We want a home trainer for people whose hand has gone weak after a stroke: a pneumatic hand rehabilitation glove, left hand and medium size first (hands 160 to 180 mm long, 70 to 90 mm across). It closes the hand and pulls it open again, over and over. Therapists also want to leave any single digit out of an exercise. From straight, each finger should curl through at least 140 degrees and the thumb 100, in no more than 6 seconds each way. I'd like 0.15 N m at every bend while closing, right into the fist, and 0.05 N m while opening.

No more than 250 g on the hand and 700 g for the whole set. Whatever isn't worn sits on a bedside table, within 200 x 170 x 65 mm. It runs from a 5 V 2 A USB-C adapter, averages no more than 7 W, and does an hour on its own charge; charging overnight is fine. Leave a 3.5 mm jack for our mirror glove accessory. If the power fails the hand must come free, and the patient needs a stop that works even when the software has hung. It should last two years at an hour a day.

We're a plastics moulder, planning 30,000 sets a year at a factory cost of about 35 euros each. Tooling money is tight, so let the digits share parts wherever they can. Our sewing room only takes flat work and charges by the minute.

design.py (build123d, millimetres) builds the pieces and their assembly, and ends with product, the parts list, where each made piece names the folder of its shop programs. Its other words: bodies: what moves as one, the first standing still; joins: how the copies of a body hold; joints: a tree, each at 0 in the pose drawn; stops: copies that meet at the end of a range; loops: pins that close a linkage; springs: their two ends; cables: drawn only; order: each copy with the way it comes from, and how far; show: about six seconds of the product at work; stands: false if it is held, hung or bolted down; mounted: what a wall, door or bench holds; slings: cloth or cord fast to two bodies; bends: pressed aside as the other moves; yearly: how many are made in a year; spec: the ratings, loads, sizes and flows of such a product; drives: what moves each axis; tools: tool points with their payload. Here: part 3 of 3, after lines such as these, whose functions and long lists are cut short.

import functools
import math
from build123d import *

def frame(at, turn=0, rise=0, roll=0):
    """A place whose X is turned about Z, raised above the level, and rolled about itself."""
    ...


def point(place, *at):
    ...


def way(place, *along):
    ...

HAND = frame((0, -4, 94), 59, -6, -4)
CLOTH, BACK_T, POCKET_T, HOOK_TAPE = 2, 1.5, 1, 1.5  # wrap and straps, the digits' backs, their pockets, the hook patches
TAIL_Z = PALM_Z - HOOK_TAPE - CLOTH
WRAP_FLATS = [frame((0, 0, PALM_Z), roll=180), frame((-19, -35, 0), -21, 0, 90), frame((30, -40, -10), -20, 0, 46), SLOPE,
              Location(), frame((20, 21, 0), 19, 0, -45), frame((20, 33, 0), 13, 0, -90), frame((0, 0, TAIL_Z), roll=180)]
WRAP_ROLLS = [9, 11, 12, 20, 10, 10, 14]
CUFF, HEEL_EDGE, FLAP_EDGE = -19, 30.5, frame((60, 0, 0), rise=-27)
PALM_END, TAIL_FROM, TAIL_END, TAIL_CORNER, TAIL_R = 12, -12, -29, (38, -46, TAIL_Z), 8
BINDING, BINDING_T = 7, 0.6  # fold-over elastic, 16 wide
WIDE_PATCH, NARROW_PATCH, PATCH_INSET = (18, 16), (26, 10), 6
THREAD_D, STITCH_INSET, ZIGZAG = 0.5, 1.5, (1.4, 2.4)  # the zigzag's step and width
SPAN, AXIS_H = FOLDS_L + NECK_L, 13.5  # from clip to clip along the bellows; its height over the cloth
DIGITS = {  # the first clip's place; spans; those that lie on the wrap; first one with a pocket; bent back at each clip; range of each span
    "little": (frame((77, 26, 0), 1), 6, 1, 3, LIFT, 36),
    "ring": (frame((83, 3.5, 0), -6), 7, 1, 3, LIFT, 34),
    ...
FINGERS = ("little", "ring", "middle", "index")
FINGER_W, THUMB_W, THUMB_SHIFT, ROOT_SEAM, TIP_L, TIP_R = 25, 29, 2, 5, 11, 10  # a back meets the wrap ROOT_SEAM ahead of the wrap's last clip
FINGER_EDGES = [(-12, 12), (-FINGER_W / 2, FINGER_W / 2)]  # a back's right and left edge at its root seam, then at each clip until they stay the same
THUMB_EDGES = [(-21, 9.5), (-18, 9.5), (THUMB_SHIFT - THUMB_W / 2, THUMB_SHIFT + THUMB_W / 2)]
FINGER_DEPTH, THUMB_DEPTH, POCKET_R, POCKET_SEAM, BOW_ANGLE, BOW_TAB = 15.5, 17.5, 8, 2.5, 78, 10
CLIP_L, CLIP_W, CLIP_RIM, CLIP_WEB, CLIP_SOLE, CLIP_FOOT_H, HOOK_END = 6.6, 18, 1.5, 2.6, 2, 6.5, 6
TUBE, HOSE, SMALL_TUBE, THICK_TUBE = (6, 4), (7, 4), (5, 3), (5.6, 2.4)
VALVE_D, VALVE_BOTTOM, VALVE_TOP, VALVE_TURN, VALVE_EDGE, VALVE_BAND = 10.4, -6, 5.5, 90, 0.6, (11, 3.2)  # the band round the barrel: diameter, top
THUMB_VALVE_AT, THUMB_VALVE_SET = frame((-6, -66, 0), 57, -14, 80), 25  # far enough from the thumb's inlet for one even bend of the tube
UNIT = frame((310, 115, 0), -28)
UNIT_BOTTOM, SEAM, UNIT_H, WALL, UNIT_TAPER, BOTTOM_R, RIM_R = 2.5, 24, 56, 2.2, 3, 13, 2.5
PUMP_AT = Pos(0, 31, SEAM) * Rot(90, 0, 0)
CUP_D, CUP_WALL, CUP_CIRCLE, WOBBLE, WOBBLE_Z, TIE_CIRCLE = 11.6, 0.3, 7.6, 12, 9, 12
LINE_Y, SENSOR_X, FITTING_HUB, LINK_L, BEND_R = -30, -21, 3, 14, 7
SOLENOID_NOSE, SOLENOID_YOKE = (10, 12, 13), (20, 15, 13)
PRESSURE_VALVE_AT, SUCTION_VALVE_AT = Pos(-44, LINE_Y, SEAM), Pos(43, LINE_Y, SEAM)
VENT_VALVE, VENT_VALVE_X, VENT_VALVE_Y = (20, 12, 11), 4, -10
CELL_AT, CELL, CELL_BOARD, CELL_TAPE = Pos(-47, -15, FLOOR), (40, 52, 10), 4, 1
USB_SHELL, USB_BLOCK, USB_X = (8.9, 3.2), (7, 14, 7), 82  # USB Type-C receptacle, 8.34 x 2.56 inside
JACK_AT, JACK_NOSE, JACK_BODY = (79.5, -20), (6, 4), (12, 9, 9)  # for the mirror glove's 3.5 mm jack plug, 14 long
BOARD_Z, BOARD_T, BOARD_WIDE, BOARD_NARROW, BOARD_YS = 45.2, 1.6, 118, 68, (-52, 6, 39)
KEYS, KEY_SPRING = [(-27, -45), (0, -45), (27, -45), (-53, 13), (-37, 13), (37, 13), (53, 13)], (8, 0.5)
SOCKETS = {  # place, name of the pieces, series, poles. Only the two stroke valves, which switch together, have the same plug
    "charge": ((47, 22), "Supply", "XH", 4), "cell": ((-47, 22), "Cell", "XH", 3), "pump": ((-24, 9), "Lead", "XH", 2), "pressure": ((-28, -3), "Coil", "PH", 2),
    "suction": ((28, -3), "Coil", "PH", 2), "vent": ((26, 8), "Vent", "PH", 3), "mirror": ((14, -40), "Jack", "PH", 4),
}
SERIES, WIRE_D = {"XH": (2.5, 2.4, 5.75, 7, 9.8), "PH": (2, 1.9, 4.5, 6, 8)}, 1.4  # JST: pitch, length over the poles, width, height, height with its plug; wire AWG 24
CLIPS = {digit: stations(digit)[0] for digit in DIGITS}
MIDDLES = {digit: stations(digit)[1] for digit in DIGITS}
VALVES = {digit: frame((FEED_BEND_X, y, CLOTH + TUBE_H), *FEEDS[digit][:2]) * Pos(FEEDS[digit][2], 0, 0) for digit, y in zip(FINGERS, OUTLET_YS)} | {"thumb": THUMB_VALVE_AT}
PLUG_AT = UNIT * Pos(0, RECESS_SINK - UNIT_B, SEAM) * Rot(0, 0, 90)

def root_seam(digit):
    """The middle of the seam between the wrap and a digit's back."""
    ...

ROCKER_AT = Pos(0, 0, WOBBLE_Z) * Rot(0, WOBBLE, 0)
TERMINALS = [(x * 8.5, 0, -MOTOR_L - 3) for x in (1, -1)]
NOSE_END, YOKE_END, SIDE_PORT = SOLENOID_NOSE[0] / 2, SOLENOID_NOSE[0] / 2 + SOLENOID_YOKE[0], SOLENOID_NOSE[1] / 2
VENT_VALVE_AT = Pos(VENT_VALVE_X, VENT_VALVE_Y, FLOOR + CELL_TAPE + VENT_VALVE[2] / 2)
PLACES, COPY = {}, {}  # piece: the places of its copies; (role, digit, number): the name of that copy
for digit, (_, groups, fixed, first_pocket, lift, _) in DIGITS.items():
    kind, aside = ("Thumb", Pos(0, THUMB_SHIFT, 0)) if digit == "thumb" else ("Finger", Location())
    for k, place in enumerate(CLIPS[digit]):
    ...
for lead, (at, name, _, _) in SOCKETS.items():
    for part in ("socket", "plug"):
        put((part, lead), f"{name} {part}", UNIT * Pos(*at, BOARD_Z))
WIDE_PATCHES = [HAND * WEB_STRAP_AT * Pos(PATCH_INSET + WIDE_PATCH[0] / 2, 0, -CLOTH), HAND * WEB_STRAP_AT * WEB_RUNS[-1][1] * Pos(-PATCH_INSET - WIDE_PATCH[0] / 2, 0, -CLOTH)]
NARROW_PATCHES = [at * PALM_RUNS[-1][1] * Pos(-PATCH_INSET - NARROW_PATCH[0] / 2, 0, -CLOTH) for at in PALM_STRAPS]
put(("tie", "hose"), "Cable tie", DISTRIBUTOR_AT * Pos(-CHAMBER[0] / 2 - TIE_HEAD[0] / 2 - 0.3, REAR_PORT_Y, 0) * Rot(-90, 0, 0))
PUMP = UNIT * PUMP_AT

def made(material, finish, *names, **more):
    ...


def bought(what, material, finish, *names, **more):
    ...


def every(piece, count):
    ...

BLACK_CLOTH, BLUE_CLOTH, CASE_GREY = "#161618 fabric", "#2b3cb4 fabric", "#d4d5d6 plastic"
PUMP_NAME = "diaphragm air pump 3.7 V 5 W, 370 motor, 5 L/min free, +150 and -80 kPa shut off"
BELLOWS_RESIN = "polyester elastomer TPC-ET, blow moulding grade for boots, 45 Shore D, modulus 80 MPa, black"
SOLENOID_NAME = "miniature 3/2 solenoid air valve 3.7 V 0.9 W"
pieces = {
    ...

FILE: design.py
    **made("acetal (POM)", "#1e1e20 plastic", "Clip", "Root anchor", "Tip cap", "Keeper", "End keeper", "Inlet nipple", "Port insert"),
    **made(BELLOWS_RESIN, "#19191b plastic", "Bellows root", "Bellows section", "Bellows tip", flexible=True),
    **made("acetal (POM)", "white plastic", "Valve body", "Valve plug", "Hose plug"),
    **made("rubber NBR", "black rubber", "Valve liner"),
    **made("PET", "white plastic", "Label", flexible=True),
    **made("ABS", "#2a292d plastic", "Manifold cover", "Manifold base"),
    **made("ABS", "white plastic", "Distributor", "Distributor lid", "Pump clamp"),
    **made("ABS", CASE_GREY, "Lower shell", "Upper shell"),
    **made("PC", "#c6c9cb plastic", "Window"),  # grey, and clear enough for the digits to shine through
    **made("silicone", "#9a9da0 rubber", "Pump sleeve"),
    **made("foam", "black foam", "Cell tape", "Vent tape"),
    **made("FR4", "green", "Board"),
    **bought("polyurethane tube 6 x 4, cut to length", "TPU", "#141416 plastic", *[f"{digit.title()} {kind}" for digit in DIGITS for kind in ("feed tube", "tube")], tube=TUBE[0]),
    **bought("polyurethane hose 7 x 4, cut to length", "TPU", "#2a2a2c rubber", "Hose", tube=HOSE[0]),
    **bought("silicone tube 5 x 3, cut to length", "silicone", "#e4e6e8 rubber", "Stub tube", "Pump tube", "Link tube", "Port tube", tube=SMALL_TUBE[0]),
    **bought("silicone tube 5.6 x 2.4, cut to length", "silicone", "#e4e6e8 rubber", "Sensor tube", "Vent tube", tube=THICK_TUBE[0]),
    **bought("cable tie 2.5 x 100, nylon, 80 N", "PA6", "black plastic", "Cable tie", flexible=True, grams=0.12),
    **bought(PUMP_NAME, "steel", "zinc steel", "Pump motor", grams=48),
    **bought(PUMP_NAME, "steel", "steel", "Pump crank", grams=1),
    **bought(PUMP_NAME, "acetal (POM)", "white plastic", "Pump rocker", "Pump crank case", "Pump cup carrier", "Pump head"),
    **bought(PUMP_NAME, "rubber EPDM", "black rubber", "Pump diaphragm"),
    **bought(PUMP_NAME, "steel", "blackened steel", "Pump tie screw"),
    **bought(SOLENOID_NAME, "acetal (POM)", "white plastic", "Solenoid nose", grams=2),
    **bought(SOLENOID_NAME, "steel", "zinc steel", "Solenoid coil", grams=14),
    **bought("barbed cross for 3 mm tube", "PP", "white plastic", "Cross"),
    **bought("barbed elbow for 3 mm tube", "PP", "white plastic", "Elbow"),
    **bought("miniature solenoid vent valve, normally open, 3.7 V 0.35 W, barb for 3 mm tube", "steel", "zinc steel", "Vent valve", grams=9),
    **bought("spring relief valve 120 kPa +-10%, barb for 3 mm tube", "acetal (POM)", "#3d78c4 plastic", "Relief valve", grams=1),
    **bought("push-on foam air filter for a 3 mm barb", "foam", "#55585c foam", "Filter"),
    **bought("LED display, four digits 10 mm, common anode, 3 V 0.1 W", "PBT-GF30", "black plastic", "Timer display", grams=4),

    **bought("LED display, one digit 10 mm, common anode, 3 V 0.03 W", "PBT-GF30", "black plastic", "Level display", grams=1),
    **bought("touch key spring 8 x 8, for soldering", "spring steel", "nickel", "Key spring", grams=0.2),
    **bought("pressure sensor XGZP6859D, -100 to 200 kPa, 3 V", "PPS-GF40", "black plastic", "Pressure sensor", grams=0.4),
    **{f"{name} {part}": {"bought": f"JST {series} {what}, {poles} poles, {3 if series == 'XH' else 2} A", "material": "PA6", "finish": "white plastic"}
       for _, name, series, poles in SOCKETS.values() for part, what in (("socket", "header"), ("plug", "plug"))},
    **bought("rechargeable lithium pouch cell 104050, 3.7 V, 2.5 Ah, with protection board and thermistor", "cell in aluminium foil", "aluminium", "Cell", grams=44),
    **bought("USB-C socket with leads and CC resistors, 5 V 2 A", "steel", "nickel", "Charging socket", grams=2),
    **bought("jack socket 3.5 mm, mono, with leads", "PA6", "black plastic", "Mirror socket", grams=1),
    "O-ring": {"bought": "ORING 4.5x1.5", "material": "rubber NBR"},
    "Foot": {"bought": "FOOT 10x3"},
    "Manifold screw": {"bought": "TAPPING 2.2x9.5"},
    "Board screw": {"bought": "TAPPING 2.2x6.5"},
    "Case screw": {"bought": "TAPPING 2.9x9.5"},
}


def step(names, place=None, along=(0, 0, 1), travel=30, **more):
    names = [names] if isinstance(names, str) else list(names)
    return {"put": names, **({"from": way(place, *along), "travel": travel} if place else {}), **more}


def led(name, start, *spots):
    """A step that leads a piece from its place at start outward through these spots."""
    return {"put": [name], "path": [b - a for a, b in zip((start, *spots), spots)]}


# A fold's mean diameter of 13.6 mm gives 145 mm2: 14.5 N at 100 kPa on a lever of 13.5 mm, 0.19 N m at every bending place. Suction, 60 kPa, opens with 0.12 N m, and 0.07 at the end.
# The folds rest half open. With pressure and stretch together, and walls of 0.52 at the root and 0.38 at the crest, thrust and greatest strain are:
#   shut, pitch 1.7:        -60 kPa  -5 N,  9%     +100 kPa  19 N, 11%
#   curled, pitch 3.5:                             +100 kPa  15 N,  5%
#   worn fist, pitch 4.7:   -60 kPa         8%     +100 kPa  11 N, 11% (on the outer side, pitch 5.9)
#   running free:           +100 kPa pitch 6.3, 12%;  +132 kPa, the relief valve's most, pitch 6.6, 14%
# Worn, a finger's back grows by 28 mm in a fist. The keepers leave 56 mm of it free: 50% of stretch. The cloth is bought at 0.3 MPa; back and pocket edges, 50 mm2, then ask 8 of the 11 N.
bodies, joins, joints, slings, springs, drives, stops, digit_steps, fitting_steps = {"frame": []}, [], [], [], [], [], [], [], {}
BENDS, LINKS_OF, ANVIL = {}, {}, -7  # a keeper is carried so far under the cloth, on a finger-shaped anvil
for digit, (_, groups, fixed, first_pocket, _, reach) in DIGITS.items():
    def of(role, k):
        return COPY.get((role, digit, k), "Thumb gusset-1" if digit == "thumb" else "Wrap-1")

    links = LINKS_OF[digit] = ["frame"] * (fixed + 1) + [f"{digit} link {k + 1}" for k in range(groups - fixed)]  # the body of each clip
    clips, BENDS[digit] = CLIPS[digit], [f"{digit} {k + 1}" for k in range(groups - fixed)]
    for k in range(fixed + 1, groups + 1):
        bodies[links[k]] = [COPY[role, digit, k] for role in ("clip", "keeper", "back", "pocket") if (role, digit, k) in COPY] + [of("bellows", k - 1)]
    for k, name in enumerate(BENDS[digit], fixed):
        joints.append({"name": name, "type": "hinge", "on": links[k], "moves": links[k + 1], "at": MIDDLES[digit][k].position, "axis": way(MIDDLES[digit][k], 0, 1, 0),
                       "range": [0, reach], "flexes": of("back", k)})
        drives.append({"joint": name, "by": [of("back", k), of("bellows", k)], "rated": 0.17, "peak": 0.2, "speed": 10})
        slings += [[COPY[role, digit, k], links[k], links[k + 1]] for role in ("back", "pocket") if (role, digit, k) in COPY]
        springs.append({"copy": of("bellows", k), **{end: [links[j], point(clips[j], 0, 0, AXIS_H)] for end, j in (("from", k), ("to", k + 1))}})  # the folds stretch between two clips
    joins += [[of("back", fixed), of("back", 0), "sew"]] + [[of("pocket", k), of("back", j), "sew"] for k in range(first_pocket, groups + 1) for j in (k, k + 1) if j <= groups]
    joins += [[of("clip", k), of("keeper", k), "snap"] for k in range(groups + 1)]
    joins += [[of("keeper", k), of("back", j), "snap"] for k in range(groups + 1) for j in (k - 1, k) if j < k or k > fixed]  # like a press stud: the prongs, 9 across, button through the slot
    joins += [[of("bellows", k), of("clip", j), "snap"] for k in range(groups) for j in (k, k + 1)]
    feed, branch = f"{digit.title()} feed tube-1", f"{digit.title()} tube-1"
    valve, liner, plug, nipple = (COPY[role, digit] for role in ("valve", "liner", "plug", "nipple"))
    joins += [[feed, "Distributor-1", "press"], [feed, valve, "press"], [branch, valve, "press"], [branch, nipple, "press"], [COPY["tie", digit], branch, "tie"], [nipple, of("bellows", 0), "press"]]
    turned_by = THUMB_VALVE_SET if digit == "thumb" else 0
    bodies[f"{digit} handle"] = [plug]
    joints.append({"name": f"{digit} valve", "type": "hinge", "on": "frame", "moves": f"{digit} handle", "at": (HAND * VALVES[digit]).position, "axis": way(HAND * VALVES[digit], 0, 0, 1),
                   "range": [-turned_by, VALVE_TURN - turned_by], "holds_by": [plug, liner]})
    joins += [[liner, valve, "press"], [plug, valve, "snap"]]
    stops += [{"joint": f"{digit} valve", "at": end - turned_by, "between": [plug, valve]} for end in (0, VALVE_TURN)]

    digit_steps += [
        {"group": f"{digit} bellows", "steps": [step(of("bellows", 0)), *[step(of("bellows", k), MIDDLES[digit][k], (1, 0, 0), 5) for k in range(1, groups)]]},
        {"group": digit, "steps": [step(of("back", fixed)), *[step(of("back", k), clips[k], (1, 0, 0), 5) for k in range(fixed + 1, groups + 1)],
                                   *[step(of("pocket", k), clips[k], (1, 0, -1), 10) for k in range(first_pocket, groups + 1)]]},
        {"group": f"{digit} valve", "steps": [step(valve), step(liner, HAND * VALVES[digit], travel=10), step(plug, HAND * VALVES[digit], travel=16)]},
    ]
    fitting_steps[digit] = []  # after the last seam: tip first, each keeper is brought in through the pocket's mouth and its clip pressed on; then the bellows goes in from the side, and its nipple locks it
    for k in range(groups, -1, -1):
        way_out = [point(clips[j], 0, 0, ANVIL) for j in (range(k, first_pocket - 2, -1) if k >= first_pocket else [k])]
        fitting_steps[digit] += [led(of("keeper", k), clips[k].position, *way_out), step(of("clip", k), clips[k], travel=25)]
    middle = clips[groups // 2]
    fitting_steps[digit] += [led(f"@{digit} bellows", middle.position, point(middle, 0, CLIP_W, 0), point(middle, 0, CLIP_W, 30)), step(nipple, clips[0], (-1, 0, 0), 10)]

bodies["crank"], bodies["rocker"] = ["Pump crank-1"], ["Pump rocker-1"]
joints += [{"name": "pump", "type": "hinge", "on": "frame", "moves": "crank", "at": PUMP.position, "axis": way(PUMP, 0, 0, 1)},
           {"name": "pump rocker", "type": "ball", "on": "frame", "moves": "rocker", "at": (PUMP * ROCKER_AT).position, "axis": way(PUMP * ROCKER_AT, 0, 0, 1), "range": [-2.2 * WOBBLE, 2.2 * WOBBLE]}]
drives.append({"joint": "pump", "by": ["Pump motor-1", "Pump crank-1"], "rated": 0.005, "peak": 0.02, "speed": 33000})

joins += [[part, "Wrap-1", "sew"] for part in ("Thumb gusset-1", "Cuff binding-1", "Manifold pad-1", *every("Palm strap", 2), *every("Narrow hook patch", 2), *every("Wide hook patch", 4))]
joins += [[f"Narrow hook patch-{k}", f"Palm strap-{k}", "sew"] for k in (1, 2)] + [[patch, "Web strap-1", "sew"] for patch in every("Wide hook patch", 2)]
joins += [[a, b, "glue"] for a, b in (  # adhesive tape
    ("Manifold pad-1", "Manifold base-1"), ("Vent tape-1", "Lower shell-1"), ("Vent valve-1", "Vent tape-1"), ("Label-1", "Thumb feed tube-1"), ("Window-1", "Upper shell-1"), ("Cell tape-1", "Lower shell-1"), ("Cell-1", "Cell tape-1"),
    *[(foot, "Lower shell-1") for foot in every("Foot", 4)])]
joins += [[a, b, "press"] for a, b in (  # tubes stretched over barbs, the sleeve over the motor, plugs in their sockets
    ("Hose-1", "Distributor-1"), ("Hose-1", "Hose plug-1"), ("Pump sleeve-1", "Pump motor-1"),
    *zip(every("Stub tube", 4), ("Pump head-1", "Solenoid nose-1", "Pump head-1", "Solenoid nose-2")), *zip(every("Stub tube", 4), every("Elbow", 4)),
    ("Pump tube-1", "Elbow-1"), ("Pump tube-1", "Elbow-2"), ("Pump tube-2", "Elbow-3"), ("Pump tube-2", "Elbow-4"), ("Filter-1", "Solenoid nose-2"),
    ("Link tube-1", "Solenoid nose-1"), ("Link tube-1", "Cross-2"), ("Link tube-2", "Cross-2"), ("Link tube-2", "Cross-1"), ("Link tube-3", "Cross-1"), ("Link tube-3", "Solenoid coil-2"),
    ("Link tube-4", "Cross-1"), ("Link tube-4", "Relief valve-1"), ("Port tube-1", "Cross-1"), ("Port tube-1", "Port insert-1"), ("Sensor tube-1", "Cross-2"),
    ("Sensor tube-1", "Pressure sensor-1"), ("Vent tube-1", "Cross-2"), ("Vent tube-1", "Vent valve-1"), *[(COPY["plug", lead], COPY["socket", lead]) for lead in SOCKETS])]
ON_BOARD = ["Timer display-1", *every("Level display", 2), *every("Key spring", len(KEYS))]
UNDER_BOARD = ["Pressure sensor-1", *[COPY["socket", lead] for lead in SOCKETS]]
joins += [[part, "Board-1", "solder"] for part in ON_BOARD + UNDER_BOARD]
joins += [["Hose plug-1", "Port insert-1", "snap"], [COPY["tie", "hose"], "Hose-1", "tie"]]
joins.append(["Distributor lid-1", "Distributor-1", "weld"])  # ultrasonically, and leak-tested at 150 kPa

PUMP_PARTS = [f"Pump {part}-1" for part in ("motor", "crank", "rocker", "crank case", "cup carrier", "diaphragm", "head")] + every("Pump tie screw", 3)
DOWNWARD = (0, 0, -1)
order = [
    step("Lower shell-1"), step(["Cell tape-1", "Vent tape-1"], UNIT, travel=40), step(["Cell-1", "Vent valve-1"], UNIT, travel=40),
    {"group": "pump", "steps": [step(PUMP_PARTS), step("Pump sleeve-1", PUMP, DOWNWARD, 35)]},
    *[{"group": f"pump line {k}", "steps": [step(f"Pump tube-{k}"), step(f"Elbow-{2 * k - 1}", UNIT, (side, 0, 0), 10), step(f"Elbow-{2 * k}", UNIT, (-side, 0, 0), 10),
                                            step(f"Stub tube-{2 * k - 1}", UNIT, (0, 1, 0), 10), step(f"Stub tube-{2 * k}", UNIT, (0, -1, 0), 10)]} for k, side in ((1, 1), (2, -1))],
    {"group": "suction valve", "steps": [step(["Solenoid nose-2", "Solenoid coil-2"]), step("Filter-1", UNIT, (1, 0, 0), 10)]},
    {"group": "air line", "steps": [
        step("Cross-1"), step("Link tube-2", UNIT, (-1, 0, 0), 10), step("Cross-2", UNIT, (-1, 0, 0), 10), step("Link tube-1", UNIT, (-1, 0, 0), 10),
        step(["Solenoid nose-1", "Solenoid coil-1"], UNIT, (-1, 0, 0), 10), step("Link tube-3", UNIT, (1, 0, 0), 10), step("@suction valve", UNIT, (1, 0, 0), 10),
        step("Link tube-4", UNIT, (0, 1, 0), 10), step("Relief valve-1", UNIT, (0, 1, 0), 10), *[step(f"@{name}", UNIT, (0, 1, 0), 10) for name in ("pump line 1", "pump line 2", "pump")],
        step("Port tube-1", UNIT, (0, -1, 0), 10), step("Port insert-1", UNIT, (0, -1, 0), 10), step("Sensor tube-1", UNIT, (0, -1, 0), 7)]},
    step("@air line", UNIT, travel=40), step("Pump clamp-1", UNIT), step(["Case screw-5", "Case screw-6"], UNIT), step(["Charging socket-1", "Mirror socket-1"], UNIT),
    step("Vent tube-1", in_place="threaded"),
    {"group": "board", "steps": [step("Board-1"), step(ON_BOARD, UNIT, travel=15), step(UNDER_BOARD, UNIT, DOWNWARD, 15)]},
    {"group": "top", "steps": [step("Upper shell-1"), step("@board", UNIT, DOWNWARD, 40), step(every("Board screw", 4), UNIT, DOWNWARD),
                               step([COPY["plug", lead] for lead in SOCKETS], UNIT, DOWNWARD), step("Window-1", UNIT, travel=10)]},  # the plugs go in with the shell held over the base
    step("@top", UNIT, travel=40), step(every("Case screw", 4), UNIT, DOWNWARD, 50), step(every("Foot", 4), UNIT, DOWNWARD, 10),
    *digit_steps,
    {"group": "manifold", "steps": [
        step("Distributor-1"), step("Distributor lid-1", HAND, travel=10), step([f"{digit.title()} feed tube-1" for digit in FINGERS], HAND, (1, 0, 0), 10),
        step(["Thumb feed tube-1", "Hose-1"], HAND, (-1, 0, 0), 10), step(COPY["tie", "hose"], in_place="tied"), step("Label-1", in_place="wound"),
        *[step(f"@{digit} valve", HAND * VALVES[digit], (1, 0, 0), 10) for digit in DIGITS], *[step(f"{digit.title()} tube-1", HAND * VALVES[digit], (1, 0, 0), 10) for digit in FINGERS[:2]],
        step("Manifold base-1", HAND, DOWNWARD, 15), step("Manifold cover-1", HAND, travel=20), step(every("Manifold screw", 4), HAND, DOWNWARD, 15), step("Manifold pad-1", HAND, DOWNWARD, 10)]},
    {"group": "web strap", "steps": [step("Web strap-1"), *[step(f"Wide hook patch-{k + 1}", at, DOWNWARD, 5) for k, at in enumerate(WIDE_PATCHES)]]},
    *[{"group": f"palm strap {k}", "steps": [step(f"Palm strap-{k}"), step(f"Narrow hook patch-{k}", at, DOWNWARD, 5)]} for k, at in enumerate(NARROW_PATCHES, 1)],
    {"group": "plug", "steps": [step("Hose plug-1"), step("O-ring-1", PLUG_AT, (1, 0, 0), 10)]},
    {"group": "glove", "steps": [
        # every seam is sewn while the wrap lies flat, before any stiff part is on it
        step("Wrap-1"), step("Cuff binding-1", in_place="wound"), step(["Wide hook patch-3", "Wide hook patch-4"], HAND, (1, 0, 0), 45), step("Thumb gusset-1", CLIPS["thumb"][0], (1, -0.2, 0)),
        *[step(f"@{digit}", CLIPS[digit][0], (1, 0, 1)) for digit in DIGITS], *[step(f"@palm strap {k}", in_place="threaded") for k in (1, 2)],
        *[fitting for digit in reversed(DIGITS) for fitting in fitting_steps[digit]], step("@web strap", in_place="threaded"), led("@manifold", HAND.position, point(HAND, -8, 0, 0), point(HAND, -8, 0, 40)),
        step(["Middle tube-1", "Index tube-1", "Thumb tube-1"], in_place="threaded"), step(every("Cable tie", 5), in_place="tied"), step("@plug", PLUG_AT, (1, 0, 0), 10)]},
    step("@glove", PLUG_AT, (-1, 0, 0), 20),
]


def curled(**shares):
    return {name: round(share * DIGITS[digit][5], 1) for digit, share in shares.items() for name in BENDS[digit]}


def airway(digit):
    turned_by = THUMB_VALVE_SET if digit == "thumb" else 0
    return {"of": "air", "bar": 1, "in": point(UNIT, 0, LINE_Y, SEAM), "out": point(MIDDLES[digit][-1], 0, 0, AXIS_H),
            "open": {f"{digit} valve": -turned_by}, "shut": {f"{digit} valve": VALVE_TURN - turned_by}, "bore": 1.5}


def leads(socket, ends, out, through, colours=("red", "black")):
    """Wires side by side, from a part's terminals to its plug under the board, with slack for lifting the upper shell by 55 mm."""
    wires, (at, _, series, poles) = [], SOCKETS[socket]
    pitch, *_, mated = SERIES[series]
    for k, (end, colour) in enumerate(zip(ends, colours)):
        beside = pitch * (k - (len(ends) - 1) / 2)
        plug = Vector(*at, BOARD_Z - mated) + (beside * (poles - 1) / (len(ends) - 1), 0, 0)
        spots = [Vector(end), *(Vector(spot) + Vector(across) * beside for spot, across in through), plug]
        ways = [Vector(out), *(b - a for a, b in zip(spots, spots[2:])), Vector(0, 0, 1)]
        wires.append({"d": WIRE_D, "finish": f"{colour} plastic", "through": [["frame", point(UNIT, *spot), way(UNIT, *along.normalized())] for spot, along in zip(spots, ways)]})
    return wires


def coil_ends(valve):
    return [point(valve, -NOSE_END - SOLENOID_YOKE[0] / 2 + x, 0, SOLENOID_YOKE[2] / 2 - 0.6) for x in (-1, 1)]


# Rails: VBUS, 5 V 2 A from the USB-C socket. VBAT, 3.7 V from the protected cell through a 2.5 A fuse. VSYS, 2 A at the end of a stroke, is fed by VBUS through diodes, or else by VBAT through Q5,
# so that the unit runs from its adapter with a flat cell; the controller then pulses the drives at 80%. The charger keeps to the shop's limit of 0.3 A, and fills the cell overnight; the controller pauses it during exercise.
# DRIVE is VSYS behind the cut-off transistor Q6, and feeds pump and valves alone. The middle key is the stop: it has a latching touch chip of its own, which works Q6 without the controller.
# Pump, 1.35 A at most: transistors Q1 and Q7, leads "pump". Pressure and suction valve, 0.25 A each: Q2 and Q3, leads "pressure" and "suction". Vent valve, 0.1 A: Q4, leads "vent". Each has a flyback diode.
# The cell's thermistor goes to the charger on the third lead. The mirror glove's button is an input of the controller, leads "mirror".
# Pressure sensor, displays, touch keys and buzzer are on the board. The controller zeroes the sensor whenever the glove is vented.
# A stroke ends at +100 kPa (truly 94 to 106) or -60 kPa (54 to 66). The relief valve opens between 108 and 132, and the pump stalls at +150 and -80: no two bands meet.
# A stroke that has not ended after 6 s is broken off: the pump stops, the glove is vented and the buzzer sounds.
# Both stroke valves on: room, pump, glove. Both off: glove, pump, room. The vent valve opens when DRIVE is cut or the power fails, and frees the hand from pressure and suction alike.
ACROSS_X, ACROSS_Y, ACROSS_Z, ACROSS_DOWN = (1, 0, 0), (0, -1, 0), (0, 0, 1), (0, 0, -1)
cables = [
    *leads("pump", [point(PUMP_AT, x, 1, z + 1) for x, _, z in TERMINALS[::-1]], (0, 0, 1),
           [((-18, 61, 42), ACROSS_Z), ((-30, 48, 36), ACROSS_Z), ((-35, 38, 28), ACROSS_X), ((-33, 24, 20), ACROSS_X), ((-26, 12, 22), ACROSS_X)]),
    *leads("pressure", coil_ends(PRESSURE_VALVE_AT), (0, 0, 1), [((-63, -21, 39), ACROSS_X), ((-71, -5, 37), ACROSS_X), ((-62, 7, 35), ACROSS_Y), ((-48, 0, 33), ACROSS_Y), ((-35, -3, 29), ACROSS_DOWN)]),
    *leads("suction", coil_ends(SUCTION_VALVE_AT), (0, 0, 1), [((32, -21, 38), ACROSS_X), ((46, -12, 33), ACROSS_X), ((51, 0, 22), ACROSS_X), ((41, 4, 16), ACROSS_DOWN), ((29, -1, 22), ACROSS_X)]),
    *leads("vent", [point(VENT_VALVE_AT, VENT_VALVE[0] - 5 + x, 0, VENT_VALVE[2] / 2 - 0.6) for x in (-1, 1)], (0, 1, 1),
           [(spot, ACROSS_X) for spot in ((20, -2, 17.5), (23, 12, 12), (26, 28, 12), (27, 31, 22), (26, 20, 27), (26, 10, 29))]),
    *leads("cell", [point(CELL_AT, x, CELL[1], CELL_TAPE + CELL[2] / 2) for x in (-2, 0, 2)], (0, 1, 0),
           [(spot, ACROSS_X) for spot in ((-47, 43, 16), (-47, 36, 21), (-47, 4, 18), (-47, -3, 23), (-47, 4, 28), (-47, 15, 28))], ("red", "black", "yellow")),
    *leads("charge", [(USB_X - USB_BLOCK[0], y, SEAM) for y in (-1, 1)], (-1, 0, 0), [((65, 8, 21), ACROSS_X), ((65, 25, 17), ACROSS_X), ((57, 38, 14), ACROSS_DOWN), ((46, 34, 17), ACROSS_X)]),
    *leads("mirror", [(JACK_AT[0] - JACK_BODY[0], JACK_AT[1] + y, SEAM) for y in (1, -1)], (-1, 0, 0),
           [((58, -22, 32), ACROSS_X), ((60, -36, 38), ACROSS_X), ((49, -42, 32), ACROSS_Y), ((34, -45, 19), ACROSS_Y), ((21, -46, 15), ACROSS_Y), ((14, -42, 24), ACROSS_X)], ("white", "black")),
]


def stitching(spots, finish="#243a96 fabric"):
    """A seam's thread through (body, place), each place heading along the seam."""
    return {"d": THREAD_D, "finish": finish, "through": [[body, at.position, way(at, 1, 0, 0)] for body, at in spots]}


def box_stitch(place, sizes):
    spots = []
    for side in range(5):
        along, across = sizes[side % 2] / 2 - 3, sizes[1 - side % 2] / 2
        spots += [("frame", place * Rot(0, 0, 90 * side) * Pos(x, -across, CLOTH + THREAD_D / 2)) for x in (-along, along)]
    return stitching(spots[:-1])


def edge_stitch(digit):
    width, shift = (THUMB_W, THUMB_SHIFT) if digit == "thumb" else (FINGER_W, 0)
    rows = [(LINKS_OF[digit][k], clip * Pos(0, shift, THREAD_D / 2)) for k, clip in enumerate(CLIPS[digit]) if k >= DIGITS[digit][3]]
    right, left = ([(body, at * Rot(0, 0, turn) * Pos(0, STITCH_INSET - width / 2, 0)) for body, at in rows] for turn in (0, 180))
    nose = [(rows[-1][0], rows[-1][1] * Pos(TIP_L - STITCH_INSET / 2, side * (width / 2 - TIP_R), 0) * Rot(0, 0, 90)) for side in (-1, 1)]
    return stitching([*right, *nose, *left[::-1]])


def root_stitch(digit):
    """The zigzag where a digit's blue back meets the black wrap."""
    (stride, width), (right, left) = ZIGZAG, (THUMB_EDGES if digit == "thumb" else FINGER_EDGES)[0]
    start = HAND * root_seam(digit) * Pos(-width / 2, right + THREAD_D, THREAD_D)
    return stitching([("frame", start * Pos(k % 2 * width, k * stride, 0) * Rot(0, 0, 90)) for k in range(int((left - right) / stride))])


def binding_stitch():
    """The top stitching round the cuff."""
    seam = Plane.YZ.offset(CUFF + BINDING - STITCH_INSET)
    planes, spots = [Plane(flat) for flat in WRAP_FLATS], []
    for before, after, radius in zip(planes, planes[1:], WRAP_ROLLS):
        axis = before.offset(-radius).intersect(after.offset(-radius))
        for plane in (before, after):
            spot = Axis(axis.position + plane.z_dir * (radius + BINDING_T + THREAD_D / 2), axis.direction).intersect(seam)
            spots.append(Plane(spot, x_dir=plane.z_dir.cross(seam.z_dir), z_dir=plane.z_dir).location)
    end = frame((TAIL_FROM + BINDING - STITCH_INSET, TAIL_END + 1, TAIL_Z - BINDING_T - THREAD_D / 2), -80)
    return stitching([("frame", HAND * spot) for spot in (*spots, end)], "#3a3a3e fabric")


cables += [box_stitch(at, WIDE_PATCH) for at in WIDE_PATCHES] + [box_stitch(at, NARROW_PATCH) for at in NARROW_PATCHES]
cables += [seam(digit) for digit in DIGITS for seam in (edge_stitch, root_stitch)] + [binding_stitch()]

product = {
    "name": "Pneumatic hand rehabilitation glove",
    "yearly": 30000,
    "pieces": pieces, "bodies": bodies, "joins": joins, "joints": joints, "stops": stops, "slings": slings, "springs": springs, "drives": drives, "cables": cables, "order": order,
    "loops": [{"between": ["crank", "rocker"], "at": point(PUMP * ROCKER_AT, 0, 0, -5.5), "axis": way(PUMP * ROCKER_AT, 0, 0, 1)}],
    "bends": [["Pump diaphragm-1", "Pump rocker-1"]],
    "tools": [{"on": COPY["clip", digit, DIGITS[digit][1]], "at": point(CLIPS[digit][-1], 0, 0, -FINGER_DEPTH), "payload_kg": 0.1} for digit in DIGITS],
    "stands": False, "mounted": ["Wrap-1"],  # the wearer's hand carries the glove; the pump unit stands on its feet
    "show": [
        {"move": {**curled(little=0.95, ring=0.95, middle=0.95, index=0.88, thumb=0.48), "pump": 720}, "seconds": 2},
        {"move": {**curled(little=0, ring=0, middle=0, index=0, thumb=0), "pump": 1440}, "seconds": 1.5},
        {"move": {"little valve": 90, "ring valve": 90, "middle valve": 90, "thumb valve": -THUMB_VALVE_SET}, "seconds": 0.7},
        {"move": {**curled(index=0.55, thumb=0.7), "pump": 2160}, "seconds": 1.3},
        {"move": {**curled(index=0, thumb=0), "pump": 2880}, "seconds": 1},
    ],
    "spec": {"grams": 620, "volts": 5, "watts": 7, "run_hours": 1, "loads": [{"in": name, "bar": 1.32} for name in ("Distributor-1", "Bellows section-1")],
             "flows": [airway(digit) for digit in DIGITS]},
}
